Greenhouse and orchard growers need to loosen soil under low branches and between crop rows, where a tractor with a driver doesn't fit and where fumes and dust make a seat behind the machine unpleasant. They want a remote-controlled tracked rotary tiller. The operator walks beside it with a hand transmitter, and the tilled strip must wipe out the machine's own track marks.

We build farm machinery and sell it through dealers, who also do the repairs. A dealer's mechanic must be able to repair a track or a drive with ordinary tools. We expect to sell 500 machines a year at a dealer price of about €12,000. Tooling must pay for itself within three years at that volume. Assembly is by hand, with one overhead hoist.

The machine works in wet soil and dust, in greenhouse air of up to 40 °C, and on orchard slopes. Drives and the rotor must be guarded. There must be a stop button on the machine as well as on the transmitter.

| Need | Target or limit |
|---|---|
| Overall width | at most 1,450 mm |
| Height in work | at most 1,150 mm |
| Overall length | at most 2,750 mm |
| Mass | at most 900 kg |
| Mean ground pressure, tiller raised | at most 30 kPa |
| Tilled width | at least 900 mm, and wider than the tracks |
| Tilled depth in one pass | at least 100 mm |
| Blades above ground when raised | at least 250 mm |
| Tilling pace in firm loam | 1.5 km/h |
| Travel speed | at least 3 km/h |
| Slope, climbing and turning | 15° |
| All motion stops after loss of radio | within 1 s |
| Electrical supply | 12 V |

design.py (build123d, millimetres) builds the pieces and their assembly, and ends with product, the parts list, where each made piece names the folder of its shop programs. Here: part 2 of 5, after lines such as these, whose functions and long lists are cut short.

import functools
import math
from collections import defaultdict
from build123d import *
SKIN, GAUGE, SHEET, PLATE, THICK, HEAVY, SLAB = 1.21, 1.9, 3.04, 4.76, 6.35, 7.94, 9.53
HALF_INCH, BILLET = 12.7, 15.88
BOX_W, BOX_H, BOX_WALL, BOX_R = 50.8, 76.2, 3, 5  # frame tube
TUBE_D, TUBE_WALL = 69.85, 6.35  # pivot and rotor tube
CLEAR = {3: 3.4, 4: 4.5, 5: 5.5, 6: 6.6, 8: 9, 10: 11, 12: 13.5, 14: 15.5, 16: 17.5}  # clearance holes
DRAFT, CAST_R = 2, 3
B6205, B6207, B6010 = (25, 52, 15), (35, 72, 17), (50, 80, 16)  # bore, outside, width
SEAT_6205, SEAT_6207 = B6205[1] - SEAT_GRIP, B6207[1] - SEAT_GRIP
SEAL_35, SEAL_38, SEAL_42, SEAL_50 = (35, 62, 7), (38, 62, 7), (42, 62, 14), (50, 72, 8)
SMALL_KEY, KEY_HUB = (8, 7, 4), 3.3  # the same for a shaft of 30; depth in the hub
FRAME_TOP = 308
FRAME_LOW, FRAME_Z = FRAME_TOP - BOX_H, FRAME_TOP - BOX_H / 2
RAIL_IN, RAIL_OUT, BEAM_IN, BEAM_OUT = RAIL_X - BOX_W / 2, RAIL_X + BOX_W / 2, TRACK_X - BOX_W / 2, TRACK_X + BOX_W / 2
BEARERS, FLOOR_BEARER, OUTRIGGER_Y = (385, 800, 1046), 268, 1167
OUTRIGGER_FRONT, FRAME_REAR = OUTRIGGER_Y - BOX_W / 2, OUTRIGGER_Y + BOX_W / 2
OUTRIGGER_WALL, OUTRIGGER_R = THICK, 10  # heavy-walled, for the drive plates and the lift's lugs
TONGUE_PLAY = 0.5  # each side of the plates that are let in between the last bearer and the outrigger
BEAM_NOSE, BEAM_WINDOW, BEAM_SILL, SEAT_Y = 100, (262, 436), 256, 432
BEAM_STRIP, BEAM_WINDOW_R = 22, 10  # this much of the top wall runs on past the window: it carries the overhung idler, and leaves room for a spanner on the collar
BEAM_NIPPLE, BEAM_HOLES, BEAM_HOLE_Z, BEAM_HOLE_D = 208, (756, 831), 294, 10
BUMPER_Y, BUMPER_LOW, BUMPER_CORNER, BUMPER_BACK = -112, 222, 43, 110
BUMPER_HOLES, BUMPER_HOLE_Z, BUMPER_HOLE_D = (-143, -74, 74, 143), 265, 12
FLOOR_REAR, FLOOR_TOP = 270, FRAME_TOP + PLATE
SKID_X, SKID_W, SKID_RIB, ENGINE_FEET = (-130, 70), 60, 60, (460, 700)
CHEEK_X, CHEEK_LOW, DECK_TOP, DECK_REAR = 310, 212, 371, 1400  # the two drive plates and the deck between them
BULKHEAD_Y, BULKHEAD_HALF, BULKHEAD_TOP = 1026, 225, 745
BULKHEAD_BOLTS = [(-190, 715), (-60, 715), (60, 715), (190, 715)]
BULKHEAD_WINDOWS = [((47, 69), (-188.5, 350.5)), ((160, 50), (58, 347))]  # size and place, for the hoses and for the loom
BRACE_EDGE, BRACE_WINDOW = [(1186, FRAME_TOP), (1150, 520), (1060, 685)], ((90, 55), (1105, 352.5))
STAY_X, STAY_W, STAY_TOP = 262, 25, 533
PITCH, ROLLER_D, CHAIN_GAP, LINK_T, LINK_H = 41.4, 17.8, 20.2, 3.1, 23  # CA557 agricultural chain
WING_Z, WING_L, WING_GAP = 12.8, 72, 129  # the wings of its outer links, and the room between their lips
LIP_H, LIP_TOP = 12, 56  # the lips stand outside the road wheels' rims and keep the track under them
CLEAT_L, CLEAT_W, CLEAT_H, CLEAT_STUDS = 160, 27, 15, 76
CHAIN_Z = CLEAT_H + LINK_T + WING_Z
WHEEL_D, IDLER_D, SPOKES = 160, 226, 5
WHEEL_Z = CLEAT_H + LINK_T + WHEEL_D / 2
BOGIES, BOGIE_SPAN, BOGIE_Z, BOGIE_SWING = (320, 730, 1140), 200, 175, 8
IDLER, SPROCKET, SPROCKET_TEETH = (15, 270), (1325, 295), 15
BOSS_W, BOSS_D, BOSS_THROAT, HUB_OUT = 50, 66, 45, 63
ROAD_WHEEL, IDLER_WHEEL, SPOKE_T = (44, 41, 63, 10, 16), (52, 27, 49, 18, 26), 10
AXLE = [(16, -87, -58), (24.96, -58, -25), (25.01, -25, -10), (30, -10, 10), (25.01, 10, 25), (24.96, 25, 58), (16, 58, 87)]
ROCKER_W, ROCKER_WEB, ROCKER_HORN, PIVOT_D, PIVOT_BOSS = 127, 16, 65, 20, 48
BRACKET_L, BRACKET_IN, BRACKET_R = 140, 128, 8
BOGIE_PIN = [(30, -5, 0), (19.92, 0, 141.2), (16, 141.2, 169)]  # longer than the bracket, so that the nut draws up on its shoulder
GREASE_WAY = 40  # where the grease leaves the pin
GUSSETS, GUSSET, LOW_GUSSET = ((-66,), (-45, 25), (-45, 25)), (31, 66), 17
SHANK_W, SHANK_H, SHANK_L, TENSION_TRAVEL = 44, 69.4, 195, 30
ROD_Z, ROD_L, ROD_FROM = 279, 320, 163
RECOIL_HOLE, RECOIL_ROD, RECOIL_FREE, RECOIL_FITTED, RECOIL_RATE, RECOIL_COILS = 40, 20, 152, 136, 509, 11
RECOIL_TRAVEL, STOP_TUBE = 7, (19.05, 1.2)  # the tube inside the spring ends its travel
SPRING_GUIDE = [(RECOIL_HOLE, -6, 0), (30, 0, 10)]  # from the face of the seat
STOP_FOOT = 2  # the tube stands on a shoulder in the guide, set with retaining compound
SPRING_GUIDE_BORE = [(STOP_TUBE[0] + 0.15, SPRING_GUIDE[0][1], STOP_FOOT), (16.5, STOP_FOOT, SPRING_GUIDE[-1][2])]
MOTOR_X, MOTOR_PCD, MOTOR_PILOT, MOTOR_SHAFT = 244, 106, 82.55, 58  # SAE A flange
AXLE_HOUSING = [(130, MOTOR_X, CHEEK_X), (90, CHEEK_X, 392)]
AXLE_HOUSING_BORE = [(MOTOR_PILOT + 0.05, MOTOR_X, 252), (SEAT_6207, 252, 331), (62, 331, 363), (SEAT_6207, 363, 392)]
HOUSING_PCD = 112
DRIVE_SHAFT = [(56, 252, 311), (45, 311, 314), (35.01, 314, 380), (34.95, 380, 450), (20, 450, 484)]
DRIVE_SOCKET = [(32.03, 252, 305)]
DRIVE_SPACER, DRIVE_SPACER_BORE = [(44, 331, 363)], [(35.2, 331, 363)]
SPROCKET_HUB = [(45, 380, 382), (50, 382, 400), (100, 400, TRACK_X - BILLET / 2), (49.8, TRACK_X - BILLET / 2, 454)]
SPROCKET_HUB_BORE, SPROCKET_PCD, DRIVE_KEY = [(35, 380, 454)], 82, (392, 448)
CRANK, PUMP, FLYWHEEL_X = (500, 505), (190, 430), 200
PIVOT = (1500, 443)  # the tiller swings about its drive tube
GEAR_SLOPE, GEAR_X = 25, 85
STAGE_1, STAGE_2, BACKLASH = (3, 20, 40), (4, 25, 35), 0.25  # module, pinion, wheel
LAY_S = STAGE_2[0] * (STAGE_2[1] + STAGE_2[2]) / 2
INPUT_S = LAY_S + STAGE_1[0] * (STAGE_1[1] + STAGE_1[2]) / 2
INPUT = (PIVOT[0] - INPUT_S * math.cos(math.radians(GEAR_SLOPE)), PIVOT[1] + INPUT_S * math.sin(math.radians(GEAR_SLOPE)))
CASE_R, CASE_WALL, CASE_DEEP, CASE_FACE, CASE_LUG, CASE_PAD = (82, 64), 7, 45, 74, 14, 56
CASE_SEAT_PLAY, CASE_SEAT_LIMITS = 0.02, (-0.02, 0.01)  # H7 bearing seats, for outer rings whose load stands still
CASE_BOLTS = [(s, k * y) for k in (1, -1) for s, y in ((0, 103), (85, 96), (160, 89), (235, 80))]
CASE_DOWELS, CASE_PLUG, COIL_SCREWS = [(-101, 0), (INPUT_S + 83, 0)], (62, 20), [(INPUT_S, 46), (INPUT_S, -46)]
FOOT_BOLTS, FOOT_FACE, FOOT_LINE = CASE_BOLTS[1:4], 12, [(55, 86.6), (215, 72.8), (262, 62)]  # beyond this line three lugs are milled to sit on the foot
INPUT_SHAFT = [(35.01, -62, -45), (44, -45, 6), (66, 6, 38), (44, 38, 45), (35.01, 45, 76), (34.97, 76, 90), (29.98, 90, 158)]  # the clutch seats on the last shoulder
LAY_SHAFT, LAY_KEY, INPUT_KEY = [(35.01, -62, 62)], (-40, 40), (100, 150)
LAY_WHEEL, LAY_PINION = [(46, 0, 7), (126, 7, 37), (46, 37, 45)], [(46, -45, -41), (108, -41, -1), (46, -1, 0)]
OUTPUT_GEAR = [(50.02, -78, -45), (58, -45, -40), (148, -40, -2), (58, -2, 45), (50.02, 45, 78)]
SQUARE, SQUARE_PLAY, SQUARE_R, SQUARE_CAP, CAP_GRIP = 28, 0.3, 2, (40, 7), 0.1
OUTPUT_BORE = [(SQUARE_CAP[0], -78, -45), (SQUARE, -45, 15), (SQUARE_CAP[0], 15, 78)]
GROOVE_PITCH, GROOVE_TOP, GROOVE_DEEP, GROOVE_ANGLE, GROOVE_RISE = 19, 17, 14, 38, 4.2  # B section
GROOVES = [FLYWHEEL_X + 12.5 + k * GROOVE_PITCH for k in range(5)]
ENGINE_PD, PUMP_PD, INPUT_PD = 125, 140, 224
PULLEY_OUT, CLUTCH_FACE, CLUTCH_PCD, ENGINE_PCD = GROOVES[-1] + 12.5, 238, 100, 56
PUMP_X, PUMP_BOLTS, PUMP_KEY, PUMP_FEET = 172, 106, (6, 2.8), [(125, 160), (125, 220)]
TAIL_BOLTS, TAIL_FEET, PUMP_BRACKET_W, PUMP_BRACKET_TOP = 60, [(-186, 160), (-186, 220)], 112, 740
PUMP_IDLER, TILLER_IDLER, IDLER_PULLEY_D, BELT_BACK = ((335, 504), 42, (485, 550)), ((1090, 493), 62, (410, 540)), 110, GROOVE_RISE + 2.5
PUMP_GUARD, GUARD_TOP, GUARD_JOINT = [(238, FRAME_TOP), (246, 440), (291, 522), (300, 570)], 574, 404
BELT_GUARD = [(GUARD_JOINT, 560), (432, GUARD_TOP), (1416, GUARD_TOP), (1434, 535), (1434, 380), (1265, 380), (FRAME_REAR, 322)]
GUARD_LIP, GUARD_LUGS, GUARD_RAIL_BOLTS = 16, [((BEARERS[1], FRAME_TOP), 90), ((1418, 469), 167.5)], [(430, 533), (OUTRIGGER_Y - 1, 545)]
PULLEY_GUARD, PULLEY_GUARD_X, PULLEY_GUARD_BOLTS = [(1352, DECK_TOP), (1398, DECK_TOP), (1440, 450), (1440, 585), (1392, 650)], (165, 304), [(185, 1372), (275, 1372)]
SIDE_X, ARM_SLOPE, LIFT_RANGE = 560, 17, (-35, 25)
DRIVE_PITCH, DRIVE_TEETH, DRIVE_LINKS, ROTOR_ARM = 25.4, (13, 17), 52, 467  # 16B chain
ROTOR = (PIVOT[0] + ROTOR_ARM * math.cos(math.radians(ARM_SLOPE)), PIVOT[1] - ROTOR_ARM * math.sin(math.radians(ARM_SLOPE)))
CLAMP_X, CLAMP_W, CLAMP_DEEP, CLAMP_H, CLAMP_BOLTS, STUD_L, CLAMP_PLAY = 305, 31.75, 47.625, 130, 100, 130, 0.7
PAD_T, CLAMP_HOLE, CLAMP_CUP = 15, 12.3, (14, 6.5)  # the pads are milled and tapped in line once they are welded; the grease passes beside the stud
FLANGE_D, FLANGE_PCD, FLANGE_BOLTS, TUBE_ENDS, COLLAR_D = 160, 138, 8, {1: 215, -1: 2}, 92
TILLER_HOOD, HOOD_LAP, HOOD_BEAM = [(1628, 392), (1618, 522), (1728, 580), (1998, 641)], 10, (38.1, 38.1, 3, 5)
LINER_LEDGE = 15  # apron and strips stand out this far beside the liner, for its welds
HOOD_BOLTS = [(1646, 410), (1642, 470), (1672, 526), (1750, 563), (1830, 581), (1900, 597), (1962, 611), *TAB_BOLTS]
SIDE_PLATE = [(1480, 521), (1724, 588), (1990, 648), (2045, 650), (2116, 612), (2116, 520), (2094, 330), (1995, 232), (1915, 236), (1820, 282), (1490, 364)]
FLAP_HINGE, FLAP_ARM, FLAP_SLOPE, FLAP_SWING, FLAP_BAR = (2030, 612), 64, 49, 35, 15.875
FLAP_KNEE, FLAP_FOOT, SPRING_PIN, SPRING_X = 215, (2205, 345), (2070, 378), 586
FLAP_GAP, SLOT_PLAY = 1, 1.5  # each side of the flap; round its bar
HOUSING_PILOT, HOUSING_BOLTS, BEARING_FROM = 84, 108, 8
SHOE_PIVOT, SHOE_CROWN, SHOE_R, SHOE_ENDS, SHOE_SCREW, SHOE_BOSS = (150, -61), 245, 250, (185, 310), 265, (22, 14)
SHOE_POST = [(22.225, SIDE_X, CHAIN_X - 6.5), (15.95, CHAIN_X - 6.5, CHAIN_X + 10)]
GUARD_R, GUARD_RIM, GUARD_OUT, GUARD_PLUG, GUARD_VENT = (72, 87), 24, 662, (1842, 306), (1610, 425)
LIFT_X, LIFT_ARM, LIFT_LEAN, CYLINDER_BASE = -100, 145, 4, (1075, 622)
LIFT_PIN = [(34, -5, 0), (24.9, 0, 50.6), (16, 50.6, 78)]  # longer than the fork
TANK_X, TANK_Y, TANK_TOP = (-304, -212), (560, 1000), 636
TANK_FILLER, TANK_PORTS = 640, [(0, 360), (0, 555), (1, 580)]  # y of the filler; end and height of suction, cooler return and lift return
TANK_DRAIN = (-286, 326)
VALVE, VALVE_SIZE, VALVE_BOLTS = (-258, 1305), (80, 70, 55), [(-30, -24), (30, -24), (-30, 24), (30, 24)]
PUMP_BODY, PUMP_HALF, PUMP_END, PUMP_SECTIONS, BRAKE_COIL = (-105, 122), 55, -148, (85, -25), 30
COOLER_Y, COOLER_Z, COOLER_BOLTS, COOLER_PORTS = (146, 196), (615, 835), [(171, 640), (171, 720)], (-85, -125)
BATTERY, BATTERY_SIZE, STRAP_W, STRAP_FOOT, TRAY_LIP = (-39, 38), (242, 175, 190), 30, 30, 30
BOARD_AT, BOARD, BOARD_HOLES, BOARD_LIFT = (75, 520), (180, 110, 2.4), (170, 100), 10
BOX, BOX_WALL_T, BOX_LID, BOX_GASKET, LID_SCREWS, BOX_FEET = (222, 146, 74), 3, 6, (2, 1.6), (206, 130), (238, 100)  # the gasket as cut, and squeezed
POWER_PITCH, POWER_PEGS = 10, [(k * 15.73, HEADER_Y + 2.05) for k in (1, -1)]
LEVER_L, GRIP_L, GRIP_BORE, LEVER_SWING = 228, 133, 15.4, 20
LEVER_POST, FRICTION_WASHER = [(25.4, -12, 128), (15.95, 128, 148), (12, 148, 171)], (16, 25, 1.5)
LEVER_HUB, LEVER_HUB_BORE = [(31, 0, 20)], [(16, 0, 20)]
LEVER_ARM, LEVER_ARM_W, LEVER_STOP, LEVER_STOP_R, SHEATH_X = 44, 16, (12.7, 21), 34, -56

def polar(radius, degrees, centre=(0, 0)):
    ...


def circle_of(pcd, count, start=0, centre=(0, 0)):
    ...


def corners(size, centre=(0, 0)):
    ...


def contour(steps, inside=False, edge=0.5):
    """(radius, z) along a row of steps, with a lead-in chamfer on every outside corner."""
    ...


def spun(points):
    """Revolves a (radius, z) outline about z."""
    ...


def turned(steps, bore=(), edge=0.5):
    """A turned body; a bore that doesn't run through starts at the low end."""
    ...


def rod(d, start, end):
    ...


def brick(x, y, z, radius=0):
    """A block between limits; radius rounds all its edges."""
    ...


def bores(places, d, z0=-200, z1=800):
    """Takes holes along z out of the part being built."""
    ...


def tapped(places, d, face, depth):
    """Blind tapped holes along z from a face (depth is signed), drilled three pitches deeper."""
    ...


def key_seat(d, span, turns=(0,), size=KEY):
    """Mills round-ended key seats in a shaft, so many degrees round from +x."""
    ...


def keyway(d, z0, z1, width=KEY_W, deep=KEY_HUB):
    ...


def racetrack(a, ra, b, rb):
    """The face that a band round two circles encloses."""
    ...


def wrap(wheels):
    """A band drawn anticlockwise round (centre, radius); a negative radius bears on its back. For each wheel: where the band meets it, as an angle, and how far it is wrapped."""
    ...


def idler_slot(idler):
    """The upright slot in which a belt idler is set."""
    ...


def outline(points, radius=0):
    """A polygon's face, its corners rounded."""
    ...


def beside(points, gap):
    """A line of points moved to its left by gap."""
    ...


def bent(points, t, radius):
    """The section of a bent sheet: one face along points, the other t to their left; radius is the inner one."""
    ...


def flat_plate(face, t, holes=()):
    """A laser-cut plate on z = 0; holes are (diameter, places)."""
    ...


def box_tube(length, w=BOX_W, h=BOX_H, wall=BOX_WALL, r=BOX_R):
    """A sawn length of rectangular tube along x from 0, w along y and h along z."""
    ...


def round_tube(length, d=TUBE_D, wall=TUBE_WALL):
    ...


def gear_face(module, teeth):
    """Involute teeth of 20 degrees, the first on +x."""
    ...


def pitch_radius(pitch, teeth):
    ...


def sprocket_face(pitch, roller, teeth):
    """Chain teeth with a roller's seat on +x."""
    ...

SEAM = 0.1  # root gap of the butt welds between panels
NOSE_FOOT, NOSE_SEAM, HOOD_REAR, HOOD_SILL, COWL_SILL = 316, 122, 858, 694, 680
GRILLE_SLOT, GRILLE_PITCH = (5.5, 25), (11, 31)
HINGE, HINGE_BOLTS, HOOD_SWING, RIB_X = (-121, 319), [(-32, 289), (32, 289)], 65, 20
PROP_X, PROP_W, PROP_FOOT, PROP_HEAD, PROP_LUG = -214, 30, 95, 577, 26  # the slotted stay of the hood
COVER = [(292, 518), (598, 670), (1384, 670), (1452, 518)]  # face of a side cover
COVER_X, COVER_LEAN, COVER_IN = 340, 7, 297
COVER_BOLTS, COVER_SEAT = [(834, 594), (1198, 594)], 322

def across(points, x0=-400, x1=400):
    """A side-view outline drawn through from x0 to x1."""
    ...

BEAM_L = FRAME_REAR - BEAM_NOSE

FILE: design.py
def make_bearer():
    return box_tube(2 * RAIL_IN)


def make_outrigger():
    return box_tube(2 * BEAM_IN, wall=OUTRIGGER_WALL, r=OUTRIGGER_R)


def make_outrigger_stub():
    return box_tube(BEAM_IN - RAIL_OUT)


def beam_window(side):
    (x0, x1), back = (y - BEAM_NOSE for y in BEAM_WINDOW), side * (BOX_W / 2 - BEAM_STRIP)
    return outline([(x0, back), (x1, back), (x1, -side * BOX_W), (x0, -side * BOX_W)], BEAM_WINDOW_R)


def track_beam(side):
    """Along x from its nose; the window in its top and outer wall shows the recoil spring."""
    with BuildPart() as beam:
        add(box_tube(BEAM_L))
        extrude(Pos(0, 0, BEAM_SILL - FRAME_Z) * beam_window(side), amount=BOX_H, mode=Mode.SUBTRACT)
        bores([(BEAM_NIPPLE - BEAM_NOSE, 0)], CLEAR[6], 0, BOX_H)
        add([rod(BEAM_HOLE_D, (y - BEAM_NOSE, 0, BEAM_HOLE_Z - FRAME_Z), (y - BEAM_NOSE, -side * BOX_W, BEAM_HOLE_Z - FRAME_Z)) for y in BEAM_HOLES], mode=Mode.SUBTRACT)
    return beam.part


def make_left_beam():
    return track_beam(1)


def make_right_beam():
    return track_beam(-1)


def make_spring_seat():
    """Welded into the beam, in its window."""
    w, h = BOX_W / 2 - BOX_WALL - 0.2, BOX_H / 2 - BOX_WALL - 0.2
    return flat_plate(outline([(-w, -h), (w, -h), (w, h), (-w, h)], 3), SLAB, [(SPRING_GUIDE[-1][0] + 0.5, [(0, ROD_Z - FRAME_Z)])])


def bumper_line(inset=0.0, back=BUMPER_BACK):
    x = RAIL_OUT + PLATE
    half = [(x - BUMPER_CORNER, BUMPER_Y), (x, BUMPER_Y + BUMPER_CORNER), (x, back)]
    return beside([(-x, y) for x, y in half[::-1]] + half, inset)


def make_bumper():
    with BuildPart() as bumper:
        extrude(Pos(0, 0, BUMPER_LOW) * bent(bumper_line(), PLATE, 6), amount=FRAME_TOP - BUMPER_LOW)
        for d, places in ((BUMPER_HOLE_D, [(x, BUMPER_HOLE_Z) for x in BUMPER_HOLES]), (CLEAR[8], HINGE_BOLTS)):
            add([rod(d, (x, BUMPER_Y, z), (x, BUMPER_Y + PLATE, z)) for x, z in places], mode=Mode.SUBTRACT)
    return bumper.part


STRAP_BOLTS = [(BATTERY[0] + k * (BATTERY_SIZE[0] / 2 + GAUGE + STRAP_FOOT - 12), BATTERY[1]) for k in (1, -1)]


def make_floor():
    return flat_plate(outline(bumper_line(2, FLOOR_REAR), 6), PLATE, [(CLEAR[8], STRAP_BOLTS), (CLEAR[10], PUMP_FEET + TAIL_FEET)])


def make_engine_skid():
    """Under two of the engine's feet."""
    return flat_plate(outline(corners((SKID_W, BEARERS[1] - BEARERS[0] + 30), (0, sum(BEARERS[:2]) / 2)), 5), SLAB, [(CLEAR[14], [(0, y) for y in ENGINE_FEET])])


def make_skid_rib():
    """Under the outer edge of a skid, from bearer to bearer."""
    front, rear = BEARERS[0] + BOX_W / 2, BEARERS[1] - BOX_W / 2
    return flat_plate(outline([(front, FRAME_TOP - SKID_RIB), (rear, FRAME_TOP - SKID_RIB), (rear, FRAME_TOP), (front, FRAME_TOP)]), THICK)


PAD_Y = PIVOT[0] - CLAMP_DEEP - PAD_T


def make_drive_plate():
    """Carries a final drive and, on its rear arm, a clamp of the tiller. Its toe is welded across the outrigger's underside."""
    edge = [(FRAME_REAR, FRAME_LOW), (OUTRIGGER_FRONT, FRAME_LOW), (OUTRIGGER_FRONT, CHEEK_LOW), (1385, CHEEK_LOW), (PAD_Y, 300), (PAD_Y, 500), (1424, 496), (1400, 388), (1260, 388), (FRAME_REAR, 330)]
    return flat_plate(outline(edge), SLAB, [(AXLE_HOUSING[1][0] + 0.3, [SPROCKET]), (CLEAR[10], circle_of(HOUSING_PCD, 6, 0, SPROCKET))])


def make_deck():
    edge = [(-CHEEK_X, FRAME_REAR + 20), (CHEEK_X, FRAME_REAR + 20), (CHEEK_X, DECK_REAR), (-CHEEK_X, DECK_REAR)]
    return flat_plate(outline(edge), SLAB, [(8, [(VALVE[0] + x, VALVE[1] + y) for x, y in VALVE_BOLTS] + PULLEY_GUARD_BOLTS)])


def lift_foot():
    """The lower edge of lugs and strut, from the bulkhead back; its tongue is welded to the side walls of bearer and outrigger."""
    front, rear, low = BEARERS[2] + BOX_W / 2 + TONGUE_PLAY, OUTRIGGER_FRONT - TONGUE_PLAY, FRAME_LOW + OUTRIGGER_R
    return [(BULKHEAD_Y + PLATE, FRAME_TOP), (front, FRAME_TOP), (front, low), (rear, low), (rear, FRAME_TOP), (FRAME_REAR - 6, FRAME_TOP)]


def make_lift_strut():
    """Carries the middle clamp, and leads the cylinder's pull back to its lugs."""
    front, top = BULKHEAD_Y + PLATE, PIVOT[1] + CLAMP_H / 2 - 8
    edge = [*lift_foot(), (FRAME_REAR + 16, 345), (FRAME_REAR + 16, DECK_TOP), (DECK_REAR, DECK_TOP), (PAD_Y, DECK_TOP + 12), (PAD_Y, top), (FRAME_REAR, top - 40), (front, FRAME_TOP + 25)]
    return flat_plate(outline(edge), SLAB)


PAD_EDGE, PAD_HOLES = corners((CLAMP_W, CLAMP_H)), [(0, CLAMP_BOLTS / 2), (0, -CLAMP_BOLTS / 2)]


def make_clamp_pad():
    return flat_plate(outline(PAD_EDGE, 3), PAD_T, [(12, PAD_HOLES)])


def in_case(s, across_it):
    """A point of the gear case, s from the output toward the input, in the side view."""
    return polar(across_it, 270 - GEAR_SLOPE, polar(s, 180 - GEAR_SLOPE, PIVOT))


def make_gearbox_foot():
    """The gear case is bolted against its inner face."""
    edge = [(DECK_REAR - 2, DECK_TOP), in_case(72, 85.6), in_case(215, 73.3), in_case(252, 65), (FRAME_REAR + 32, 450), (FRAME_REAR + 32, DECK_TOP)]
    return flat_plate(outline(edge), BILLET, [(CLEAR[10], [in_case(*p) for p in FOOT_BOLTS])])


def make_cylinder_lug():
    """Its front edge is welded to the bulkhead."""
    y, z = CYLINDER_BASE
    with BuildPart() as lug:
        extrude(outline([*lift_foot(), (FRAME_REAR - 6, FRAME_TOP + 25), (y + 31, z - 50), (y + 31, z + 14), (y + 14, z + 34), (y - 20, z + 34), (BULKHEAD_Y + PLATE, z + 14)]), amount=SLAB)
        extrude(outline([(y - 5, 350), (y + 70, 350), (y - 5, 520)], 10), amount=SLAB, mode=Mode.SUBTRACT)
        bores([CYLINDER_BASE], 25.2)
    return lug.part


def make_bulkhead():
    """Seen from the front; it carries the cowl and the control box."""
    with BuildPart() as wall:
        extrude(outline([(-BULKHEAD_HALF, FRAME_TOP), (BULKHEAD_HALF, FRAME_TOP), (BULKHEAD_HALF, BULKHEAD_TOP), (-BULKHEAD_HALF, BULKHEAD_TOP)]), amount=PLATE)
        for size, centre in BULKHEAD_WINDOWS:
            extrude(outline(corners(size, centre), 8), amount=PLATE, mode=Mode.SUBTRACT)
        bores(BULKHEAD_BOLTS, CLEAR[8])
        bores(corners(BOX_FEET, BOARD_AT), 5)
    return wall.part


def make_bulkhead_brace():
    """One stands on each rail behind the bulkhead. The left one takes the tiller belt's idler, and a hose passes the right one."""
    with BuildPart() as brace:
        extrude(outline([(BULKHEAD_Y + PLATE, FRAME_TOP), *BRACE_EDGE, (BULKHEAD_Y + PLATE, BRACE_EDGE[-1][1])]), amount=THICK)
        extrude(outline(corners(*BRACE_WINDOW), 12), amount=THICK, mode=Mode.SUBTRACT)
        extrude(idler_slot(TILLER_IDLER), amount=THICK, mode=Mode.SUBTRACT)
    return brace.part


def make_pump_guard():
    """Shuts the side between the cheek and the belt guard, and takes the pump belt's idler."""
    top, rear = PUMP_GUARD[-1][1], GUARD_JOINT + PLATE
    edge = [(PUMP_GUARD[0][0], FLOOR_TOP), *PUMP_GUARD[1:], (rear, top), (rear, FRAME_TOP), (FLOOR_REAR + 1, FRAME_TOP), (FLOOR_REAR + 1, FLOOR_TOP)]
    with BuildPart() as guard:
        extrude(Pos(0, 0, FRAME_TOP) * bent([(STAY_X, PUMP_GUARD[0][0]), (STAY_X, GUARD_JOINT), (COVER_SEAT - PLATE, GUARD_JOINT)], PLATE, 6), amount=top - FRAME_TOP)
        add(across(edge), mode=Mode.INTERSECT)
        add(across([(GUARD_JOINT - 1, STAY_TOP + 12), (rear + 1, STAY_TOP + 12), (rear + 1, top + 1), (GUARD_JOINT - 1, top + 1)], COVER_IN - 4), mode=Mode.SUBTRACT)
        extrude(Plane.YZ.offset(STAY_X - PLATE) * idler_slot(PUMP_IDLER), amount=PLATE, mode=Mode.SUBTRACT)
    return guard.part


GUARD_BOLTS = GUARD_RAIL_BOLTS + [polar(PROP_LUG, turn, foot) for foot, turn in GUARD_LUGS]


def make_belt_guard():
    """Under the left cover, outside belts and flywheel."""
    (wide, long), (along, up) = GRILLE_SLOT, GRILLE_PITCH
    field = [(INPUT[0] + k * along, INPUT[1] - 6 - row * up) for row in (1, 2, 3) for k in range(-9, 10)]
    with BuildPart() as guard:
        section = bent([(COVER_SEAT, GUARD_TOP), (COVER_SEAT, FRAME_TOP), (COVER_SEAT + GUARD_LIP, FRAME_TOP)], GAUGE, 2)
        extrude(Plane.XZ.offset(-GUARD_JOINT) * section, amount=BELT_GUARD[3][0] - GUARD_JOINT, dir=(0, 1, 0))
        add(across([(GUARD_JOINT, FRAME_TOP), *BELT_GUARD, (FRAME_REAR, FRAME_TOP)]), mode=Mode.INTERSECT)
        with BuildSketch(Plane.YZ.offset(COVER_SEAT)):
            with Locations(*[p for p in field if math.dist(p, INPUT) < INPUT_PD / 2 and math.dist(p, GUARD_BOLTS[-1]) > 26]):
                SlotOverall(long, wide, rotation=90)
            with Locations(*GUARD_BOLTS):
                Circle(CLEAR[8] / 2)
        extrude(amount=GAUGE, mode=Mode.SUBTRACT)
    return guard.part


def make_pulley_guard():
    """Behind the clutch and its pulley, from the deck up under the cowl."""
    (x0, x1), low = PULLEY_GUARD_X, COVER[0][1] - 8
    with BuildPart() as guard:
        extrude(Plane.YZ.offset(x0) * bent(PULLEY_GUARD, PLATE, 6), amount=x1 - x0)
        add(brick((COVER_IN - 2, x1), (PULLEY_GUARD[0][0], PAD_Y + 20), (low, COWL_SILL)), mode=Mode.SUBTRACT)
        bores(PULLEY_GUARD_BOLTS, CLEAR[8], DECK_TOP, DECK_TOP + PLATE)
    return guard.part


def make_cover_stay():
    """Seen from the front: a strap from the outrigger up to the cover's rail."""
    with BuildPart() as stay:
        extrude(bent([(COVER_SEAT - PLATE, STAY_TOP), (STAY_X, STAY_TOP), (STAY_X, FRAME_TOP), (COVER_SEAT + 8, FRAME_TOP)], PLATE, 6), amount=STAY_W / 2, both=True)
    return stay.part


def make_cover_rail():
    """Behind a side cover, which two screws hold to it; the left one carries the belt guard too."""
    z = COVER_BOLTS[0][1]
    line = [(BEARERS[0] - 16, STAY_TOP - 13), (440, STAY_TOP - 13), (600, z - 13), (OUTRIGGER_Y - 14, z - 13), (OUTRIGGER_Y - 14, FRAME_TOP)]
    upper = beside(line, 26)
    return flat_plate(outline(line + [upper[4], (upper[3][0], z - 30), (1216, z - 13), (1216, z + 13), *upper[2::-1]]), PLATE, [(CLEAR[8], COVER_BOLTS + GUARD_RAIL_BOLTS)])


def make_tank_side():
    """A long side of the oil tank with half of its bottom, about the tank's middle."""
    half = (TANK_X[1] - TANK_X[0]) / 2
    with BuildPart() as side:
        extrude(Plane.XZ * bent([(0, FRAME_TOP), (half, FRAME_TOP), (half, TANK_TOP - GAUGE)], GAUGE, 2), amount=(TANK_Y[1] - TANK_Y[0]) / 2 - GAUGE, both=True)
        fillet(side.edges().filter_by(Axis.X).group_by(Axis.Z)[-1], 2)
    return side.part


def make_tank_top():
    """Top and ends of the oil tank."""
    (y0, y1), x = TANK_Y, sum(TANK_X) / 2
    with BuildPart() as top:
        extrude(Plane.YZ.offset(TANK_X[0]) * bent([(y1, FRAME_TOP), (y1, TANK_TOP), (y0, TANK_TOP), (y0, FRAME_TOP)], GAUGE, 2), amount=TANK_X[1] - TANK_X[0])
        bores([(x, TANK_FILLER)], 36, TANK_TOP - 5, TANK_TOP)
        add([rod(18, (x, TANK_Y[end] - 5, z), (x, TANK_Y[end] + 5, z)) for end, z in TANK_PORTS], mode=Mode.SUBTRACT)
        add(rod(18, (TANK_DRAIN[0], y0 - 5, TANK_DRAIN[1]), (TANK_DRAIN[0], y0 + 5, TANK_DRAIN[1])), mode=Mode.SUBTRACT)
    return top.part


def make_battery_tray():
    half = BATTERY_SIZE[1] / 2 + 0.3 + GAUGE
    with BuildPart() as tray:
        extrude(Plane.YZ * bent([(-half, TRAY_LIP), (-half, 0), (half, 0), (half, TRAY_LIP)], GAUGE, 2), amount=BATTERY_SIZE[0] / 2 - 10, both=True)
    return tray.part


def make_battery_strap():
    half, top = BATTERY_SIZE[0] / 2 + 0.3, BATTERY_SIZE[2] + GAUGE
    line = [(-half - STRAP_FOOT, 0), (-half, 0), (-half, top), (half, top), (half, 0), (half + STRAP_FOOT, 0)]
    with BuildPart() as strap:
        extrude(Plane.XZ * bent(line, GAUGE, 2), amount=STRAP_W / 2, both=True)
        bores([(x - BATTERY[0], 0) for x, _ in STRAP_BOLTS], CLEAR[8], -1, 5)
    return strap.part


def pump_upright(x, feet, holes):
    """An angle on the floor, its foot toward -x; x is its outer face, and holes are (diameter, places in the side view)."""
    with BuildPart(mode=Mode.PRIVATE) as bracket:
        section = bent([(feet[0][0] - 18, FLOOR_TOP), (x, FLOOR_TOP), (x, PUMP_BRACKET_TOP)], THICK, 8)
        extrude(Plane.XZ.offset(-PUMP[0]) * section, amount=PUMP_BRACKET_W / 2, both=True)
        add([rod(d, (x - THICK, *p), (x, *p)) for d, places in (*holes, (CLEAR[8], COOLER_BOLTS)) for p in places], mode=Mode.SUBTRACT)
    return bracket.part


def make_pump_bracket():
    """Carries the pump's flange and one end of the cooler."""
    with BuildPart() as bracket:
        add(pump_upright(PUMP_X + THICK, PUMP_FEET, [(MOTOR_PILOT + 0.3, [PUMP]), (CLEAR[10], circle_of(PUMP_BOLTS, 2, 90, PUMP))]))
        bores(PUMP_FEET, CLEAR[10], FLOOR_TOP, FLOOR_TOP + THICK)
    return bracket.part


def make_tail_bracket():
    """Carries the pump's tail and the other end of the cooler; its slots take up their lengths."""
    with BuildPart() as bracket:
        add(pump_upright(PUMP_END, TAIL_FEET, [(32, [PUMP]), (CLEAR[8], circle_of(TAIL_BOLTS, 2, 0, PUMP))]))
        with BuildSketch(Plane.XY.offset(FLOOR_TOP)):
            with Locations(*TAIL_FEET):
                SlotCenterToCenter(4, CLEAR[10])
        extrude(amount=THICK, mode=Mode.SUBTRACT)
    return bracket.part


def make_control_board():
    return flat_plate(outline(corners(BOARD[:2])), BOARD[2], [(3.2, corners(BOARD_HOLES)), (3, POWER_PEGS)])


def make_lever_post():
    with BuildPart() as post:
        add(turned(LEVER_POST))
    return post.part


LEVER_STOPS = [polar(LEVER_STOP_R, 90 + k * (LEVER_SWING + math.degrees(math.asin((LEVER_ARM_W + LEVER_STOP[0]) / 2 / LEVER_STOP_R)))) for k in (1, -1)]


def make_lever_plate():
    """Welded on the post; it carries the lever's two stops and the end of the cable's sheath."""
    edge = [(-14, -20), (14, -20), (38, 16), (38, 38), (SHEATH_X + 20, LEVER_ARM + 12), (SHEATH_X - 4, LEVER_ARM + 12), (SHEATH_X - 4, LEVER_ARM - 14)]
    return flat_plate(outline(edge, 4), THICK, [(LEVER_POST[0][0] + 0.3, [(0, 0)]), (LEVER_STOP[0] + 0.1, LEVER_STOPS)])


def make_lever_stop():
    with BuildPart() as stop:
        Cylinder(LEVER_STOP[0] / 2, LEVER_STOP[1], align=(Align.CENTER, Align.CENTER, Align.MIN))
    return stop.part


def make_sheath_stop():
    return flat_plate(outline(corners((20, 16))), THICK, [(6, [(0, 0)])])

def make_lever_arm():
    """Welded on the hub, along y; it swings between the stops and pulls the governor's cable."""
    with BuildPart() as arm:
        with BuildSketch():
            with Locations((0, LEVER_ARM / 2)):
                SlotCenterToCenter(LEVER_ARM, LEVER_ARM_W, rotation=90)
            Circle(LEVER_HUB[0][0] / 2, mode=Mode.SUBTRACT)
            with Locations((0, LEVER_ARM)):
                Circle(3.2, mode=Mode.SUBTRACT)
        extrude(amount=THICK)
    return arm.part


def make_lever_hub():
    with BuildPart() as hub:
        add(turned(LEVER_HUB, LEVER_HUB_BORE))
    return hub.part


def make_lever_bar():
    with BuildPart() as bar:
        Cylinder(FLAP_BAR / 2, LEVER_L - LEVER_HUB[0][0] / 2, align=(Align.CENTER, Align.CENTER, Align.MIN))
    return bar.part


# ---------------------------------------------------------------- running gear
def track_pins():
    """The chain's pins in the side view: back along the ground, round the sprocket, forward along the top and round the idler."""
    heading = lambda p, q: math.degrees(math.atan2(q[1] - p[1], q[0] - p[0]))
    wheel, idler, radius = WHEEL_D / 2 - WING_Z, IDLER_D / 2 - WING_Z, pitch_radius(PITCH, SPROCKET_TEETH)
    first, last = (BOGIES[0] - BOGIE_SPAN / 2, WHEEL_Z), (BOGIES[-1] + BOGIE_SPAN / 2, WHEEL_Z)

    def taut(p, circles, hand):
        """The next pin of a chain that is drawn tight round these circles."""
        ways = [heading(p, c) - hand * math.degrees(math.asin(min(r / math.dist(p, c), 1))) for c, r in circles]
        return polar(PITCH, min(ways, key=lambda a: hand * ((a - ways[0] + 180) % 360)), p)

    count = math.ceil((last[0] - first[0]) / PITCH)
    rear = [((first[0] + last[0]) / 2 + (k - count / 2) * PITCH, CHAIN_Z) for k in range(count + 1)]
    front = rear[:1]
    while math.dist(rear[-1], SPROCKET) > math.hypot(radius, PITCH):
        rear.append(taut(rear[-1], [(SPROCKET, radius)] + [(last, wheel)] * (rear[-1][1] < WHEEL_Z - 20), 1))
    gap = math.dist(rear[-1], SPROCKET)
    angle = heading(SPROCKET, rear[-1]) + math.degrees(math.acos((gap ** 2 + radius ** 2 - PITCH ** 2) / (2 * gap * radius)))
    rear += [polar(radius, a, SPROCKET) for k in range(SPROCKET_TEETH) if (a := angle + 360 * k / SPROCKET_TEETH) < 103]
    while front[-1][1] < IDLER[1] or front[-1][0] < IDLER[0] - PITCH / 2:
        front.append(taut(front[-1], [(IDLER, idler)] + [(first, wheel)] * (front[-1][1] < 50), -1))
    count = round(math.dist(rear[-1], front[-1]) / PITCH)
    top = [tuple(a + (b - a) * k / count for a, b in zip(rear[-1], front[-1])) for k in range(1, count)]
    return rear + top + front[:0:-1], angle


def link_places(pins):
    """Each link's middle in the plane of the chain; the loop's outside is the link's -y."""
    return [Location(((p[0] + q[0]) / 2, (p[1] + q[1]) / 2), math.degrees(math.atan2(q[1] - p[1], q[0] - p[0]))) for p, q in zip(pins, pins[1:] + pins[:1])]


def roller_chain(pins, pitch, roller, gap, t, height, wings=False):
    ends = [(-pitch / 2, 0), (pitch / 2, 0)]
    with BuildPart(mode=Mode.PRIVATE) as inner:
        with BuildSketch(Plane.XY.offset(gap / 2), Plane.XY.offset(-gap / 2 - t)):
            SlotCenterToCenter(pitch, height)
        extrude(amount=t)
        with Locations(*ends):
            Cylinder(roller / 2, gap)
    with BuildPart(mode=Mode.PRIVATE) as outer:
        with BuildSketch(Plane.XY.offset(gap / 2 + t)):
            SlotCenterToCenter(pitch, height)
            if wings:
                Rectangle(pitch + 10, WING_Z, align=(Align.CENTER, Align.MAX))
        extrude(amount=t)
        add([rod(roller / 2, (*p, gap / 2 + t), (*p, gap / 2 + 2 * t + 3)) for p in ends])
        if wings:
            add(brick((-WING_L / 2, WING_L / 2), (-WING_Z - t, -WING_Z), (gap / 2 + t, WING_GAP / 2 + t)))
            lip = [(WING_L / 2, -WING_Z), (LIP_TOP / 2, LIP_H - WING_Z)]
            extrude(Pos(0, 0, WING_GAP / 2) * outline(lip + [(-x, y) for x, y in lip[::-1]]), amount=t)
    places, halves = link_places(pins), (outer.part.solid(), outer.part.solid().mirror(Plane.XY))
    return Part([inner.part.solid().moved(p) for p in places[1::2]] + [half.moved(p) for p in places[::2] for half in halves])


def make_track_chain():
    return roller_chain(track_pins()[0], PITCH, ROLLER_D, CHAIN_GAP, LINK_T, LINK_H, wings=True)


def make_cleat():
    """A round-backed bar along x on z = 0, with the two studs that are forged on its back."""
    with BuildPart() as cleat:
        with BuildSketch(Plane.YZ):
            with BuildLine():
                Polyline((-CLEAT_W / 2 + 0.7, 6), (-CLEAT_W / 2, 0), (CLEAT_W / 2, 0), (CLEAT_W / 2 - 0.7, 6))
                ThreePointArc((CLEAT_W / 2 - 0.7, 6), (0, CLEAT_H - 1), (-CLEAT_W / 2 + 0.7, 6))
            make_face()
        extrude(amount=CLEAT_L / 2, both=True)
        for end in (1, -1):
            split(bisect_by=Plane((end * CLEAT_L / 2, 0, 0), z_dir=(end, 0, 0.12)), keep=Keep.BOTTOM)
        with GridLocations(CLEAT_STUDS, 0, 2, 1):
            Cone(8, 5.5, CLEAT_H, align=(Align.CENTER, Align.CENTER, Align.MIN))
    return cleat.part


def drafted(radius, z0, z1, parting, way=1):
    """(radius, z) up a cast wall that is fullest at the parting; way is -1 for an inside wall."""
    return [(radius - way * abs(z - parting) * math.tan(math.radians(DRAFT)), z) for z in (z0, parting, z1) if z0 <= z <= z1]


def inside_corners(part):
    """The edges of a casting that take a fillet."""
    faces = defaultdict(list)
    for face in part.faces():
        for edge in face.edges():
            faces[edge].append(face.normal_at(edge @ 0.5))
    return [edge for edge, (a, *b) in faces.items() if b and a.dot(b[0]) < 0.9 and part.is_inside(edge @ 0.5 + (a - b[0]).normalized() * 0.3)]


def wheel_casting(d, sizes, stock=0.0):
    """Rim, spokes and hub; stock is what the lathe takes off tread and hub faces."""
    hub, z0, z1, deep, spoke = sizes
    mid = (z0 + z1) / 2
    with BuildPart(mode=Mode.PRIVATE) as wheel:
        tread = drafted(d / 2 + stock, z0, z1, mid) if stock else contour([(d, z0, z1)], edge=1)
        add(spun(tread + drafted(d / 2 - deep, z0, z1, mid, -1)[::-1]))
        add(spun(drafted(hub / 2, BOSS_W / 2 - stock, HUB_OUT + stock, mid) + [(0, HUB_OUT + stock), (0, BOSS_W / 2 - stock)]))
        with BuildSketch(Plane.YZ.offset(10)):
            Polygon(*[(k * y, z) for k in (1, -1) for y, z in drafted(spoke / 2, mid - SPOKE_T / 2, mid + SPOKE_T / 2, mid)[::k]], align=None)
        arm = extrude(amount=d / 2 - deep / 2 - 10, mode=Mode.PRIVATE)
        add([arm.rotate(Axis.Z, 360 * k / SPOKES) for k in range(SPOKES)])
        fillet(inside_corners(wheel.part), CAST_R)
    return wheel.part


HUB_NOSE = 33  # only the bearing's inner ring is touched


def spoked_wheel(d, sizes):
    with BuildPart() as wheel:
        add(wheel_casting(d, sizes))
        add(rod(70, (0, 0, 20), (0, 0, BOSS_W / 2 + 2)) - rod(HUB_NOSE, (0, 0, 20), (0, 0, 30)), mode=Mode.SUBTRACT)
        add(spun(contour([(B6205[0], BOSS_W / 2, HUB_OUT)], True) + [(0, HUB_OUT), (0, BOSS_W / 2)]), mode=Mode.SUBTRACT)
    return wheel.part


def make_road_wheel():
    return spoked_wheel(WHEEL_D, ROAD_WHEEL)


def make_idler_wheel():
    return spoked_wheel(IDLER_D, IDLER_WHEEL)


def make_axle():
    with BuildPart() as axle:
        add(turned(AXLE))
    return axle.part


def cast_boss(d, width, at):
    return spun(drafted(d / 2, -width / 2, width / 2, 0) + [(0, width / 2), (0, -width / 2)]).moved(Pos(*at))


def bearing_seats(at):
    """Two 6205 seats back to back in a boss."""
    w, deep = BOSS_W / 2, B6205[2]
    seats = contour([(SEAT_6205, -w, deep - w), (BOSS_THROAT, deep - w, w - deep), (SEAT_6205, w - deep, w)], True)
    seats = [(r, z) for r, z in seats if not (abs(z) < w - 1 and BOSS_THROAT / 2 < r < SEAT_6205 / 2)]
    seats = [(r, math.copysign(w - deep, z) if r == BOSS_THROAT / 2 else z) for r, z in seats]
    add(spun(seats + [(0, w), (0, -w)]).moved(Pos(*at)), mode=Mode.SUBTRACT)


ROCKER_AXLES = [(k * BOGIE_SPAN / 2, WHEEL_Z - BOGIE_Z) for k in (-1, 1)]


def rocker_casting(stock=0.0):
    """About its pivot; its two horns meet the bracket at the ends of the swing."""
    swing, drop = math.radians(BOGIE_SWING), WHEEL_Z - BOGIE_Z
    horn = (FRAME_LOW - THICK - BOGIE_Z - ROCKER_HORN * math.sin(swing)) / math.cos(swing)
    half = [(0, drop + 22), (BOGIE_SPAN / 2, drop - 18), (BOGIE_SPAN / 2 + 18, drop + 14), (ROCKER_HORN, horn), (ROCKER_HORN - 14, horn - 3), (14, 10)]
    with BuildPart(mode=Mode.PRIVATE) as rocker:
        extrude(outline(half + [(-y, z) for y, z in half[:0:-1]]), amount=ROCKER_WEB / 2, both=True, taper=DRAFT)
        add([cast_boss(BOSS_D, BOSS_W + 2 * stock, p) for p in ROCKER_AXLES])
        add(cast_boss(PIVOT_BOSS, ROCKER_W + 2 * stock, (0, 0)))
        fillet([edge for edge in inside_corners(rocker.part) if abs((edge @ 0.5).Z) > ROCKER_WEB / 2 - 1], CAST_R)
    return rocker.part


def make_rocker():
    with BuildPart() as rocker:
        add(rocker_casting())
        for place in ROCKER_AXLES:
            bearing_seats(place)
        bores([(0, 0)], PIVOT_D)
    return rocker.part


def make_bogie_bracket():
    """A U under the beam, about the pivot: x across, y along the track."""
    half, top = BRACKET_IN / 2 + THICK, FRAME_LOW - BOGIE_Z
    with BuildPart() as bracket:
        extrude(Plane.XZ * bent([(half, -24), (half, top), (-half, top), (-half, -24)], THICK, BRACKET_R), amount=BRACKET_L / 2, both=True)
        ear = [(BRACKET_L / 2, top + 1), (BRACKET_L / 2, top - 30), (30, top - 40), (24, -12), (12, -24)]
        add(across(ear + [(-y, z) for y, z in ear[::-1]]), mode=Mode.INTERSECT)
        add(rod(PIVOT_D + 0.2, (-half, 0, 0), (half, 0, 0)), mode=Mode.SUBTRACT)
    return bracket.part


def gusset(h):
    return flat_plate(outline([(0, 0), (GUSSET[0], 0), (GUSSET[0], 6), (6, h), (0, h)]), THICK)


def make_gusset():
    return gusset(GUSSET[1])


def make_low_gusset():
    """Under the beam's window."""
    return gusset(BEAM_SILL - FRAME_LOW)


def make_bogie_pin():
    with BuildPart() as pin:
        add(turned(BOGIE_PIN))
        tapped([(0, 0)], 6, BOGIE_PIN[0][1], 8)
        bores([(0, 0)], 5, 0, GREASE_WAY + 3)
        add(rod(3, (0, 0, GREASE_WAY), (PIVOT_D, 0, GREASE_WAY)), mode=Mode.SUBTRACT)
    return pin.part


SHANK_FROM = 75


def carrier_casting(stock=0.0):
    """About the idler's axle; the shank runs along +x into the beam."""
    with BuildPart(mode=Mode.PRIVATE) as carrier:
        add(cast_boss(BOSS_D, BOSS_W + 2 * stock, (0, 0)))
        extrude(outline([(0, -22), (SHANK_FROM + 5, -30), (SHANK_FROM + 5, 30), (0, 22)]), amount=12, both=True, taper=DRAFT)
        if stock:
            extrude(outline(corners((SHANK_L - SHANK_FROM + stock, SHANK_H + 2 * stock), ((SHANK_L + SHANK_FROM + stock) / 2, 0))), amount=SHANK_W / 2 + stock, both=True, taper=1)
        else:
            extrude(outline(corners((SHANK_L - SHANK_FROM, SHANK_H), ((SHANK_L + SHANK_FROM) / 2, 0))), amount=SHANK_W / 2, both=True)
            chamfer(carrier.edges().filter_by(Axis.X).filter_by(lambda e: e.center().X > SHANK_FROM + 10), 1)
        fillet(inside_corners(carrier.part), CAST_R)
    return carrier.part


def make_idler_carrier():
    with BuildPart() as carrier:
        add(carrier_casting())
        bearing_seats((0, 0))
        y = ROD_Z - IDLER[1]
        add([rod(16, (SHANK_L, y, 0), (SHANK_L - 82, y, 0)), rod(14, (SHANK_L, y, 0), (SHANK_L - 88, y, 0))], mode=Mode.SUBTRACT)
    return carrier.part


def make_recoil_spring():
    """As fitted, with closed and ground ends."""
    inner, outer, lead = RECOIL_ROD / 2 + 0.25, RECOIL_HOLE / 2 - 0.5, RECOIL_FITTED / RECOIL_COILS
    gap = [(inner - 1, 0.5), (outer - 2.5, 0.5), (outer + 1, 4)]
    with BuildPart() as spring:
        add(round_tube(RECOIL_FITTED, 2 * outer, outer - inner))
        section = Face(Wire.make_polygon([(r, 0, k * z) for k in (1, -1) for r, z in gap[::k]]))
        turn = Solid.sweep(section, Edge.make_helix(lead, lead, outer), is_frenet=True)
        for k in range(1, RECOIL_COILS - 1):
            add(turn.moved(Pos(0, 0, k * lead)), mode=Mode.SUBTRACT)
    return spring.part


STOP_TUBE_L = RECOIL_FITTED - RECOIL_TRAVEL + STOP_FOOT - SPRING_GUIDE[0][1]


def make_stop_tube():
    return round_tube(STOP_TUBE_L, *STOP_TUBE)


def make_spring_guide():
    """Bears on the seat, and centres the screw in it."""
    with BuildPart() as guide:
        add(turned(SPRING_GUIDE, SPRING_GUIDE_BORE))
    return guide.part


def make_axle_housing():
    with BuildPart() as housing:
        add(turned(AXLE_HOUSING, AXLE_HOUSING_BORE))
        tapped(circle_of(HOUSING_PCD, 6), 10, CHEEK_X, -18)
        tapped(circle_of(MOTOR_PCD, 4, 45), 12, MOTOR_X, 20)
    return housing.part


def make_drive_shaft():
    with BuildPart() as shaft:
        add(turned(DRIVE_SHAFT, DRIVE_SOCKET))
        keyway(32, DRIVE_SOCKET[0][1], DRIVE_SOCKET[0][2] - 4)
        key_seat(35, DRIVE_KEY)
    return shaft.part


def make_drive_spacer():
    with BuildPart() as spacer:
        add(turned(DRIVE_SPACER, DRIVE_SPACER_BORE))
    return spacer.part


def make_sprocket_hub():
    with BuildPart() as hub:
        add(turned(SPROCKET_HUB, SPROCKET_HUB_BORE))
        keyway(*SPROCKET_HUB_BORE[0])
        bores(circle_of(SPROCKET_PCD, 5, 36), 10)
    return hub.part


def make_track_sprocket():
    return flat_plate(sprocket_face(PITCH, ROLLER_D, SPROCKET_TEETH), BILLET, [(SPROCKET_HUB[-1][0] + 0.2, [(0, 0)]), (CLEAR[10] + 0.5, circle_of(SPROCKET_PCD, 5, 36))])


# ---------------------------------------------------------------- gearbox and belt drives
def case_wall(grow):
    return racetrack((0, 0), CASE_R[0] + grow, (INPUT_S, 0), CASE_R[1] + grow)


def case_room(stock):
    with BuildPart(mode=Mode.PRIVATE) as room:
        extrude(Pos(0, 0, -stock) * case_wall(stock * math.tan(math.radians(DRAFT))), amount=CASE_DEEP + stock, taper=DRAFT)
        fillet(room.faces().sort_by(Axis.Z)[-1].edges(), 4)
    return room.part


def case_casting(stock=0.0):
    """Half of the gear case on its joint face, the output on the z axis and the input toward +x; it serves on both sides."""
    lean = stock * math.tan(math.radians(DRAFT))
    with BuildPart(mode=Mode.PRIVATE) as case:
        extrude(Pos(0, 0, -stock) * case_wall(CASE_WALL + lean), amount=CASE_DEEP + CASE_WALL + stock, taper=DRAFT)
        fillet(case.faces().sort_by(Axis.Z)[-1].edges(), 8)
        for x, y in CASE_BOLTS + CASE_DOWELS:
            root = (min(max(x, 0), INPUT_S), 0)
            inner = Vector(x, y) + (Vector(root) - Vector(x, y)).normalized() * 22
            extrude(Pos(0, 0, -stock) * racetrack((x, y), CASE_LUG + lean, (inner.X, inner.Y), CASE_LUG + 5 + lean), amount=CASE_LUG + stock, taper=DRAFT)
        extrude(Pos(0, 0, CASE_DEEP) * racetrack((0, 0), CASE_PAD, (INPUT_S, 0), CASE_PAD), amount=CASE_FACE - CASE_DEEP + stock, taper=1)
        add(case_room(stock), mode=Mode.SUBTRACT)
    return case.part


CASE_SEATS = [(0, B6010, SEAL_50[1]), (LAY_S, B6207, 0), (INPUT_S, B6207, SEAL_35[1])]


def make_gear_case():
    with BuildPart() as case:
        add(case_casting())
        for s, (_, outside, width), seal in CASE_SEATS:
            bores([(s, 0)], outside + CASE_SEAT_PLAY, CASE_DEEP - 1, CASE_DEEP + width)
            bores([(s, 0)], seal or 62, CASE_DEEP, CASE_FACE if seal else CASE_DEEP + width + 2)
        extrude(Pos(0, 0, FOOT_FACE) * outline([*FOOT_LINE, (FOOT_LINE[-1][0], 130), (FOOT_LINE[0][0], 130)]), amount=CASE_LUG, mode=Mode.SUBTRACT)
        bores(CASE_BOLTS, CLEAR[10])
        bores(CASE_DOWELS, 8)
        bores([CASE_PLUG], 16, CASE_DEEP - 5, CASE_FACE)
        tapped(COIL_SCREWS, 8, CASE_FACE, -14)
    return case.part


def toothed(steps, bore, module, teeth):
    """A turned blank whose largest step is hobbed."""
    d, z0, z1 = max(steps)
    with BuildPart(mode=Mode.PRIVATE) as gear:
        add(turned(steps, bore))
        add(rod(d + 2, (0, 0, z0), (0, 0, z1)) - Solid.extrude(Pos(0, 0, z0) * gear_face(module, teeth), (0, 0, z1 - z0)), mode=Mode.SUBTRACT)
    return gear.part


def make_input_shaft():
    with BuildPart() as shaft:
        add(toothed(INPUT_SHAFT, (), *STAGE_1[:2]))
        key_seat(30, INPUT_KEY, size=SMALL_KEY)
        tapped([(0, 0)], 12, INPUT_SHAFT[-1][2], -24)
    return shaft.part


def make_lay_shaft():
    with BuildPart() as shaft:
        add(turned(LAY_SHAFT))
        key_seat(35, LAY_KEY)
    return shaft.part


def gear_bore(steps):
    return [(35.05, steps[0][1], steps[-1][2])]


def keyed_gear(steps, module, teeth):
    with BuildPart() as gear:
        add(toothed(steps, gear_bore(steps), module, teeth))
        keyway(35, steps[0][1], steps[-1][2])
    return gear.part


def make_lay_wheel():
    return keyed_gear(LAY_WHEEL, STAGE_1[0], STAGE_1[2])


def make_lay_pinion():
    return keyed_gear(LAY_PINION, STAGE_2[0], STAGE_2[1])


def make_output_gear():
    with BuildPart() as gear:
        add(toothed(OUTPUT_GEAR, OUTPUT_BORE, STAGE_2[0], STAGE_2[2]))
        with BuildSketch(Plane.XY.offset(OUTPUT_BORE[1][1])):
            RectangleRounded(SQUARE + SQUARE_PLAY, SQUARE + SQUARE_PLAY, SQUARE_R)
        extrude(amount=OUTPUT_BORE[1][2] - OUTPUT_BORE[1][1], mode=Mode.SUBTRACT)
    return gear.part


def groove(pd, z, deep=GROOVE_DEEP):
    """The four corners (radius, z) of a belt groove."""
    top, narrow = pd / 2 + GROOVE_RISE, GROOVE_TOP / 2 - deep * math.tan(math.radians(GROOVE_ANGLE / 2))
    return [(top, z - GROOVE_TOP / 2), (top - deep, z - narrow), (top - deep, z + narrow), (top, z + GROOVE_TOP / 2)]


# pitch diameter, grooves, from, to, bore, thickness of the web, diameter of the recess
ENGINE_PULLEY = (ENGINE_PD, GROOVES, FLYWHEEL_X, PULLEY_OUT, 30, 14, 84)
PUMP_PULLEY = (PUMP_PD, GROOVES[:2], FLYWHEEL_X, GROOVES[1] + 12.5, 22, 30, 100)
INPUT_PULLEY = (INPUT_PD, GROOVES[2:], CLUTCH_FACE, PULLEY_OUT, 70, 12, 188)


def pulley_section(pd, grooves, z0, z1, bore, web, recess):
    """Rim and bore as (radius, z) lines; the recess keeps its draft."""
    top = pd / 2 + GROOVE_RISE
    rim = [(top - 0.5, z0), (top, z0 + 0.5), *(p for z in grooves for p in groove(pd, z)), (top, z1 - 0.5), (top - 0.5, z1)]
    dish = [(recess / 2 - 4, z0 + web), (recess / 2 - 1.5, z0 + web + 3), (recess / 2, z1)]
    return rim, contour([(bore, z0, z0 + web)], True) + dish


def pulley(sizes):
    rim, inside = pulley_section(*sizes)
    return spun(rim + inside[::-1])


def make_engine_pulley():
    with BuildPart() as wheel:
        add(pulley(ENGINE_PULLEY))
        bores(circle_of(ENGINE_PCD, 3), CLEAR[10])
    return wheel.part


def make_pump_pulley():
    with BuildPart() as wheel:
        add(pulley(PUMP_PULLEY))
        keyway(PUMP_PULLEY[4], FLYWHEEL_X, FLYWHEEL_X + PUMP_PULLEY[5], *PUMP_KEY)
    return wheel.part


def make_input_pulley():
    with BuildPart() as wheel:
        add(pulley(INPUT_PULLEY))
        bores(circle_of(CLUTCH_PCD, 4), CLEAR[8])
    return wheel.part


def belt_idler(idler):
    return idler[0], -IDLER_PULLEY_D / 2 - BELT_BACK


def banded_belt(wheels, grooves):
    """B belts under one band, in the side view; z is the machine's x."""
    ribs = [(r + 0.02, z) for g in grooves for r, z in groove(0, g, 10)]
    section = ribs + [(BELT_BACK, ribs[-1][1]), (BELT_BACK, ribs[0][1])]
    face = lambda centre, radius, angle: Face(Wire.make_polygon([(*polar(radius + r, angle, centre), z) for r, z in section]))
    with BuildPart() as belt:
        for (centre, r, on, sweep), (after, r_after, *_) in zip(wheels, wheels[1:] + wheels[:1]):
            add(Solid.revolve(face(centre, r, on), abs(sweep), Axis((*centre, 0), (0, 0, sweep))))
            add(Solid.extrude(face(centre, r, on + sweep), Vector(polar(r_after, on + sweep, after)) - Vector(polar(r, on + sweep, centre))))
    return belt.part


def make_tiller_belt():
    return banded_belt(wrap([(CRANK, ENGINE_PD / 2), belt_idler(TILLER_IDLER), (INPUT, INPUT_PD / 2)]), GROOVES[2:])


def make_pump_belt():
    return banded_belt(wrap([(PUMP, PUMP_PD / 2), (CRANK, ENGINE_PD / 2), belt_idler(PUMP_IDLER)]), GROOVES[:2])


# ---------------------------------------------------------------- tiller
def tube_length(side):
    return SIDE_X - 3 - side * TUBE_ENDS[side]


def make_left_tube():
    return round_tube(tube_length(1))


def make_right_tube():
    return round_tube(tube_length(-1))


def flange_bolts(centre=(0, 0)):
    return circle_of(FLANGE_PCD, FLANGE_BOLTS, 180 / FLANGE_BOLTS, centre)


def make_tube_flange():
    return flat_plate(Face(Wire.make_circle(FLANGE_D / 2)), SLAB, [(TUBE_D + 0.3, [(0, 0)]), (CLEAR[8], flange_bolts())])


def make_tube_collar():
    return flat_plate(Face(Wire.make_circle(COLLAR_D / 2)), THICK, [(TUBE_D + 0.3, [(0, 0)])])


def make_lift_arm():
    return flat_plate(racetrack((0, 0), 54, (LIFT_ARM, 0), 30), SLAB, [(TUBE_D + 0.3, [(0, 0)]), (25.2, [(LIFT_ARM, 0)])])


def make_lift_pin():
    with BuildPart() as pin:
        add(turned(LIFT_PIN))
    return pin.part


def make_clamp_half():
    """Half of a plain bearing round the pivot tube, its joint face on x = 0."""
    with BuildPart() as half:
        add(brick((0, CLAMP_DEEP), (-CLAMP_H / 2, CLAMP_H / 2), (0, CLAMP_W)))
        bores([(0, 0)], TUBE_D + CLAMP_PLAY)
        add([rod(CLAMP_HOLE, (0, y, CLAMP_W / 2), (CLAMP_DEEP, y, CLAMP_W / 2)) for _, y in PAD_HOLES], mode=Mode.SUBTRACT)
    return half.part


def make_clamp_cap():
    """The rear half, with a grease cup on its top."""
    x, z = CLAMP_CUP
    with BuildPart() as cap:
        add(make_clamp_half())
        add([rod(6, (x, CLAMP_H / 2, z), (x, CLAMP_H / 2 - 8, z)), rod(5, (x, CLAMP_H / 2, z), (x, 0, z))], mode=Mode.SUBTRACT)
    return cap.part


def on_arm(along, across_it):
    """A point of the chain case in the side view, from the pivot toward the rotor and above that line."""
    return polar(across_it, 90 - ARM_SLOPE, polar(along, -ARM_SLOPE, PIVOT))


BAND_DOWN = -ARM_SLOPE - math.degrees(math.acos((GUARD_R[0] - GUARD_R[1]) / ROTOR_ARM))  # the way the flat underside of the case looks


def on_band(along, under):
    """A point along the underside of the case, so far under its outer face."""
    return polar(along, BAND_DOWN + 90, polar(GUARD_R[0] + SHEET + under, BAND_DOWN, PIVOT))


def guard_line(grow):
    return racetrack(PIVOT, GUARD_R[0] + grow, ROTOR, GUARD_R[1] + grow)


def guard_bolts():
    line = guard_line(14).outer_wire()
    return [(round(p.X), round(p.Y)) for p in (line @ ((k + 0.25) / 14) for k in range(14))]


def housing_centres(side):
    return [ROTOR, PIVOT] if side < 0 else [ROTOR]


def housing_bolts(centre):
    return circle_of(HOUSING_BOLTS, 4, 45 * (centre == ROTOR), centre)


def side_plate(side, pilot=HOUSING_PILOT):
    short = math.degrees(SLOT_PLAY / 2 / FLAP_ARM)  # the slot's ends stop the flap
    with BuildPart() as plate:
        with BuildSketch():
            add(outline(SIDE_PLATE, 20))
            with Locations(PIVOT):
                Circle(FLANGE_D / 2 + 1)
            if side < 0:
                add(guard_line(GUARD_RIM))
            with Locations(FLAP_HINGE):
                SlotArc(Edge.make_circle(FLAP_ARM, start_angle=short - FLAP_SLOPE, end_angle=FLAP_SWING - FLAP_SLOPE - short), FLAP_BAR + SLOT_PLAY, mode=Mode.SUBTRACT)
        extrude(amount=HEAVY)
        driven = housing_centres(side)
        bores(driven, pilot)
        if pilot == HOUSING_PILOT:
            lead_in = [(0, 0), (pilot / 2 + 0.5, 0), (pilot / 2, -side * 0.5), (0, -side * 0.5)]
            add([Pos(*p, HEAVY * (side > 0)) * spun(lead_in) for p in driven], mode=Mode.SUBTRACT)
        if side < 0:
            bores([on_arm(*SHOE_PIVOT)], SHOE_POST[0][0] + 0.3)
        bores([p for centre in driven for p in housing_bolts(centre)] + (guard_bolts() if side < 0 else []), 8)
        bores(flange_bolts(PIVOT), 8 if side < 0 else CLEAR[8])
        bores([SPRING_PIN], 10)
        bores(strip_bolts(side), CLEAR[8])
        bores([FLAP_HINGE], FLAP_BAR + 0.6)
    return plate.part


def strip_bolts(side):
    """On the right, the chain case's rim lies over the second."""
    return HOOD_BOLTS if side > 0 else HOOD_BOLTS[:1] + HOOD_BOLTS[2:]


def make_left_side_plate():
    return side_plate(1)


def make_right_side_plate():
    return side_plate(-1)


def make_tiller_hood():
    """Its front edge laps over the apron."""
    knee, ridge = (Vector(p) for p in TILLER_HOOD[1:3])
    front = knee + (knee - ridge).normalized() * HOOD_LAP
    with BuildPart() as hood:
        extrude(bent([(front.X, front.Y), *TILLER_HOOD[2:]], SHEET, 4), amount=SIDE_X - 0.5, both=True)
    return hood.part


def make_hood_apron():
    """The front wall of the tiller's hood, from its lower edge along +y."""
    height = math.dist(*TILLER_HOOD[:2]) - SHEET / 2
    return flat_plate(outline(corners((2 * SIDE_X - 1, height), (0, height / 2))), SHEET)


LINER_FOOT = Vector(TILLER_HOOD[0]) + (Vector(TILLER_HOOD[1]) - Vector(TILLER_HOOD[0])).normalized() * LINER_LEDGE
LINER_RISE = Vector(TILLER_HOOD[2]) - LINER_FOOT


def make_hood_liner():
    """Closes apron and hood to a box, through which the lift carries the tiller's left half; from its lower edge along +y."""
    height = LINER_RISE.length - SEAM
    return flat_plate(outline(corners((2 * (SIDE_X - HEAVY), height), (0, height / 2))), SHEET)


HOOD_BEAM_L = 2 * (SIDE_X - 0.5 - SHEET)


def make_hood_beam():
    """Stiffens the rear edge of the tiller's hood."""
    return box_tube(HOOD_BEAM_L, *HOOD_BEAM)


def make_beam_cap():
    return flat_plate(outline(corners(HOOD_BEAM[:2]), HOOD_BEAM[3]), SHEET)
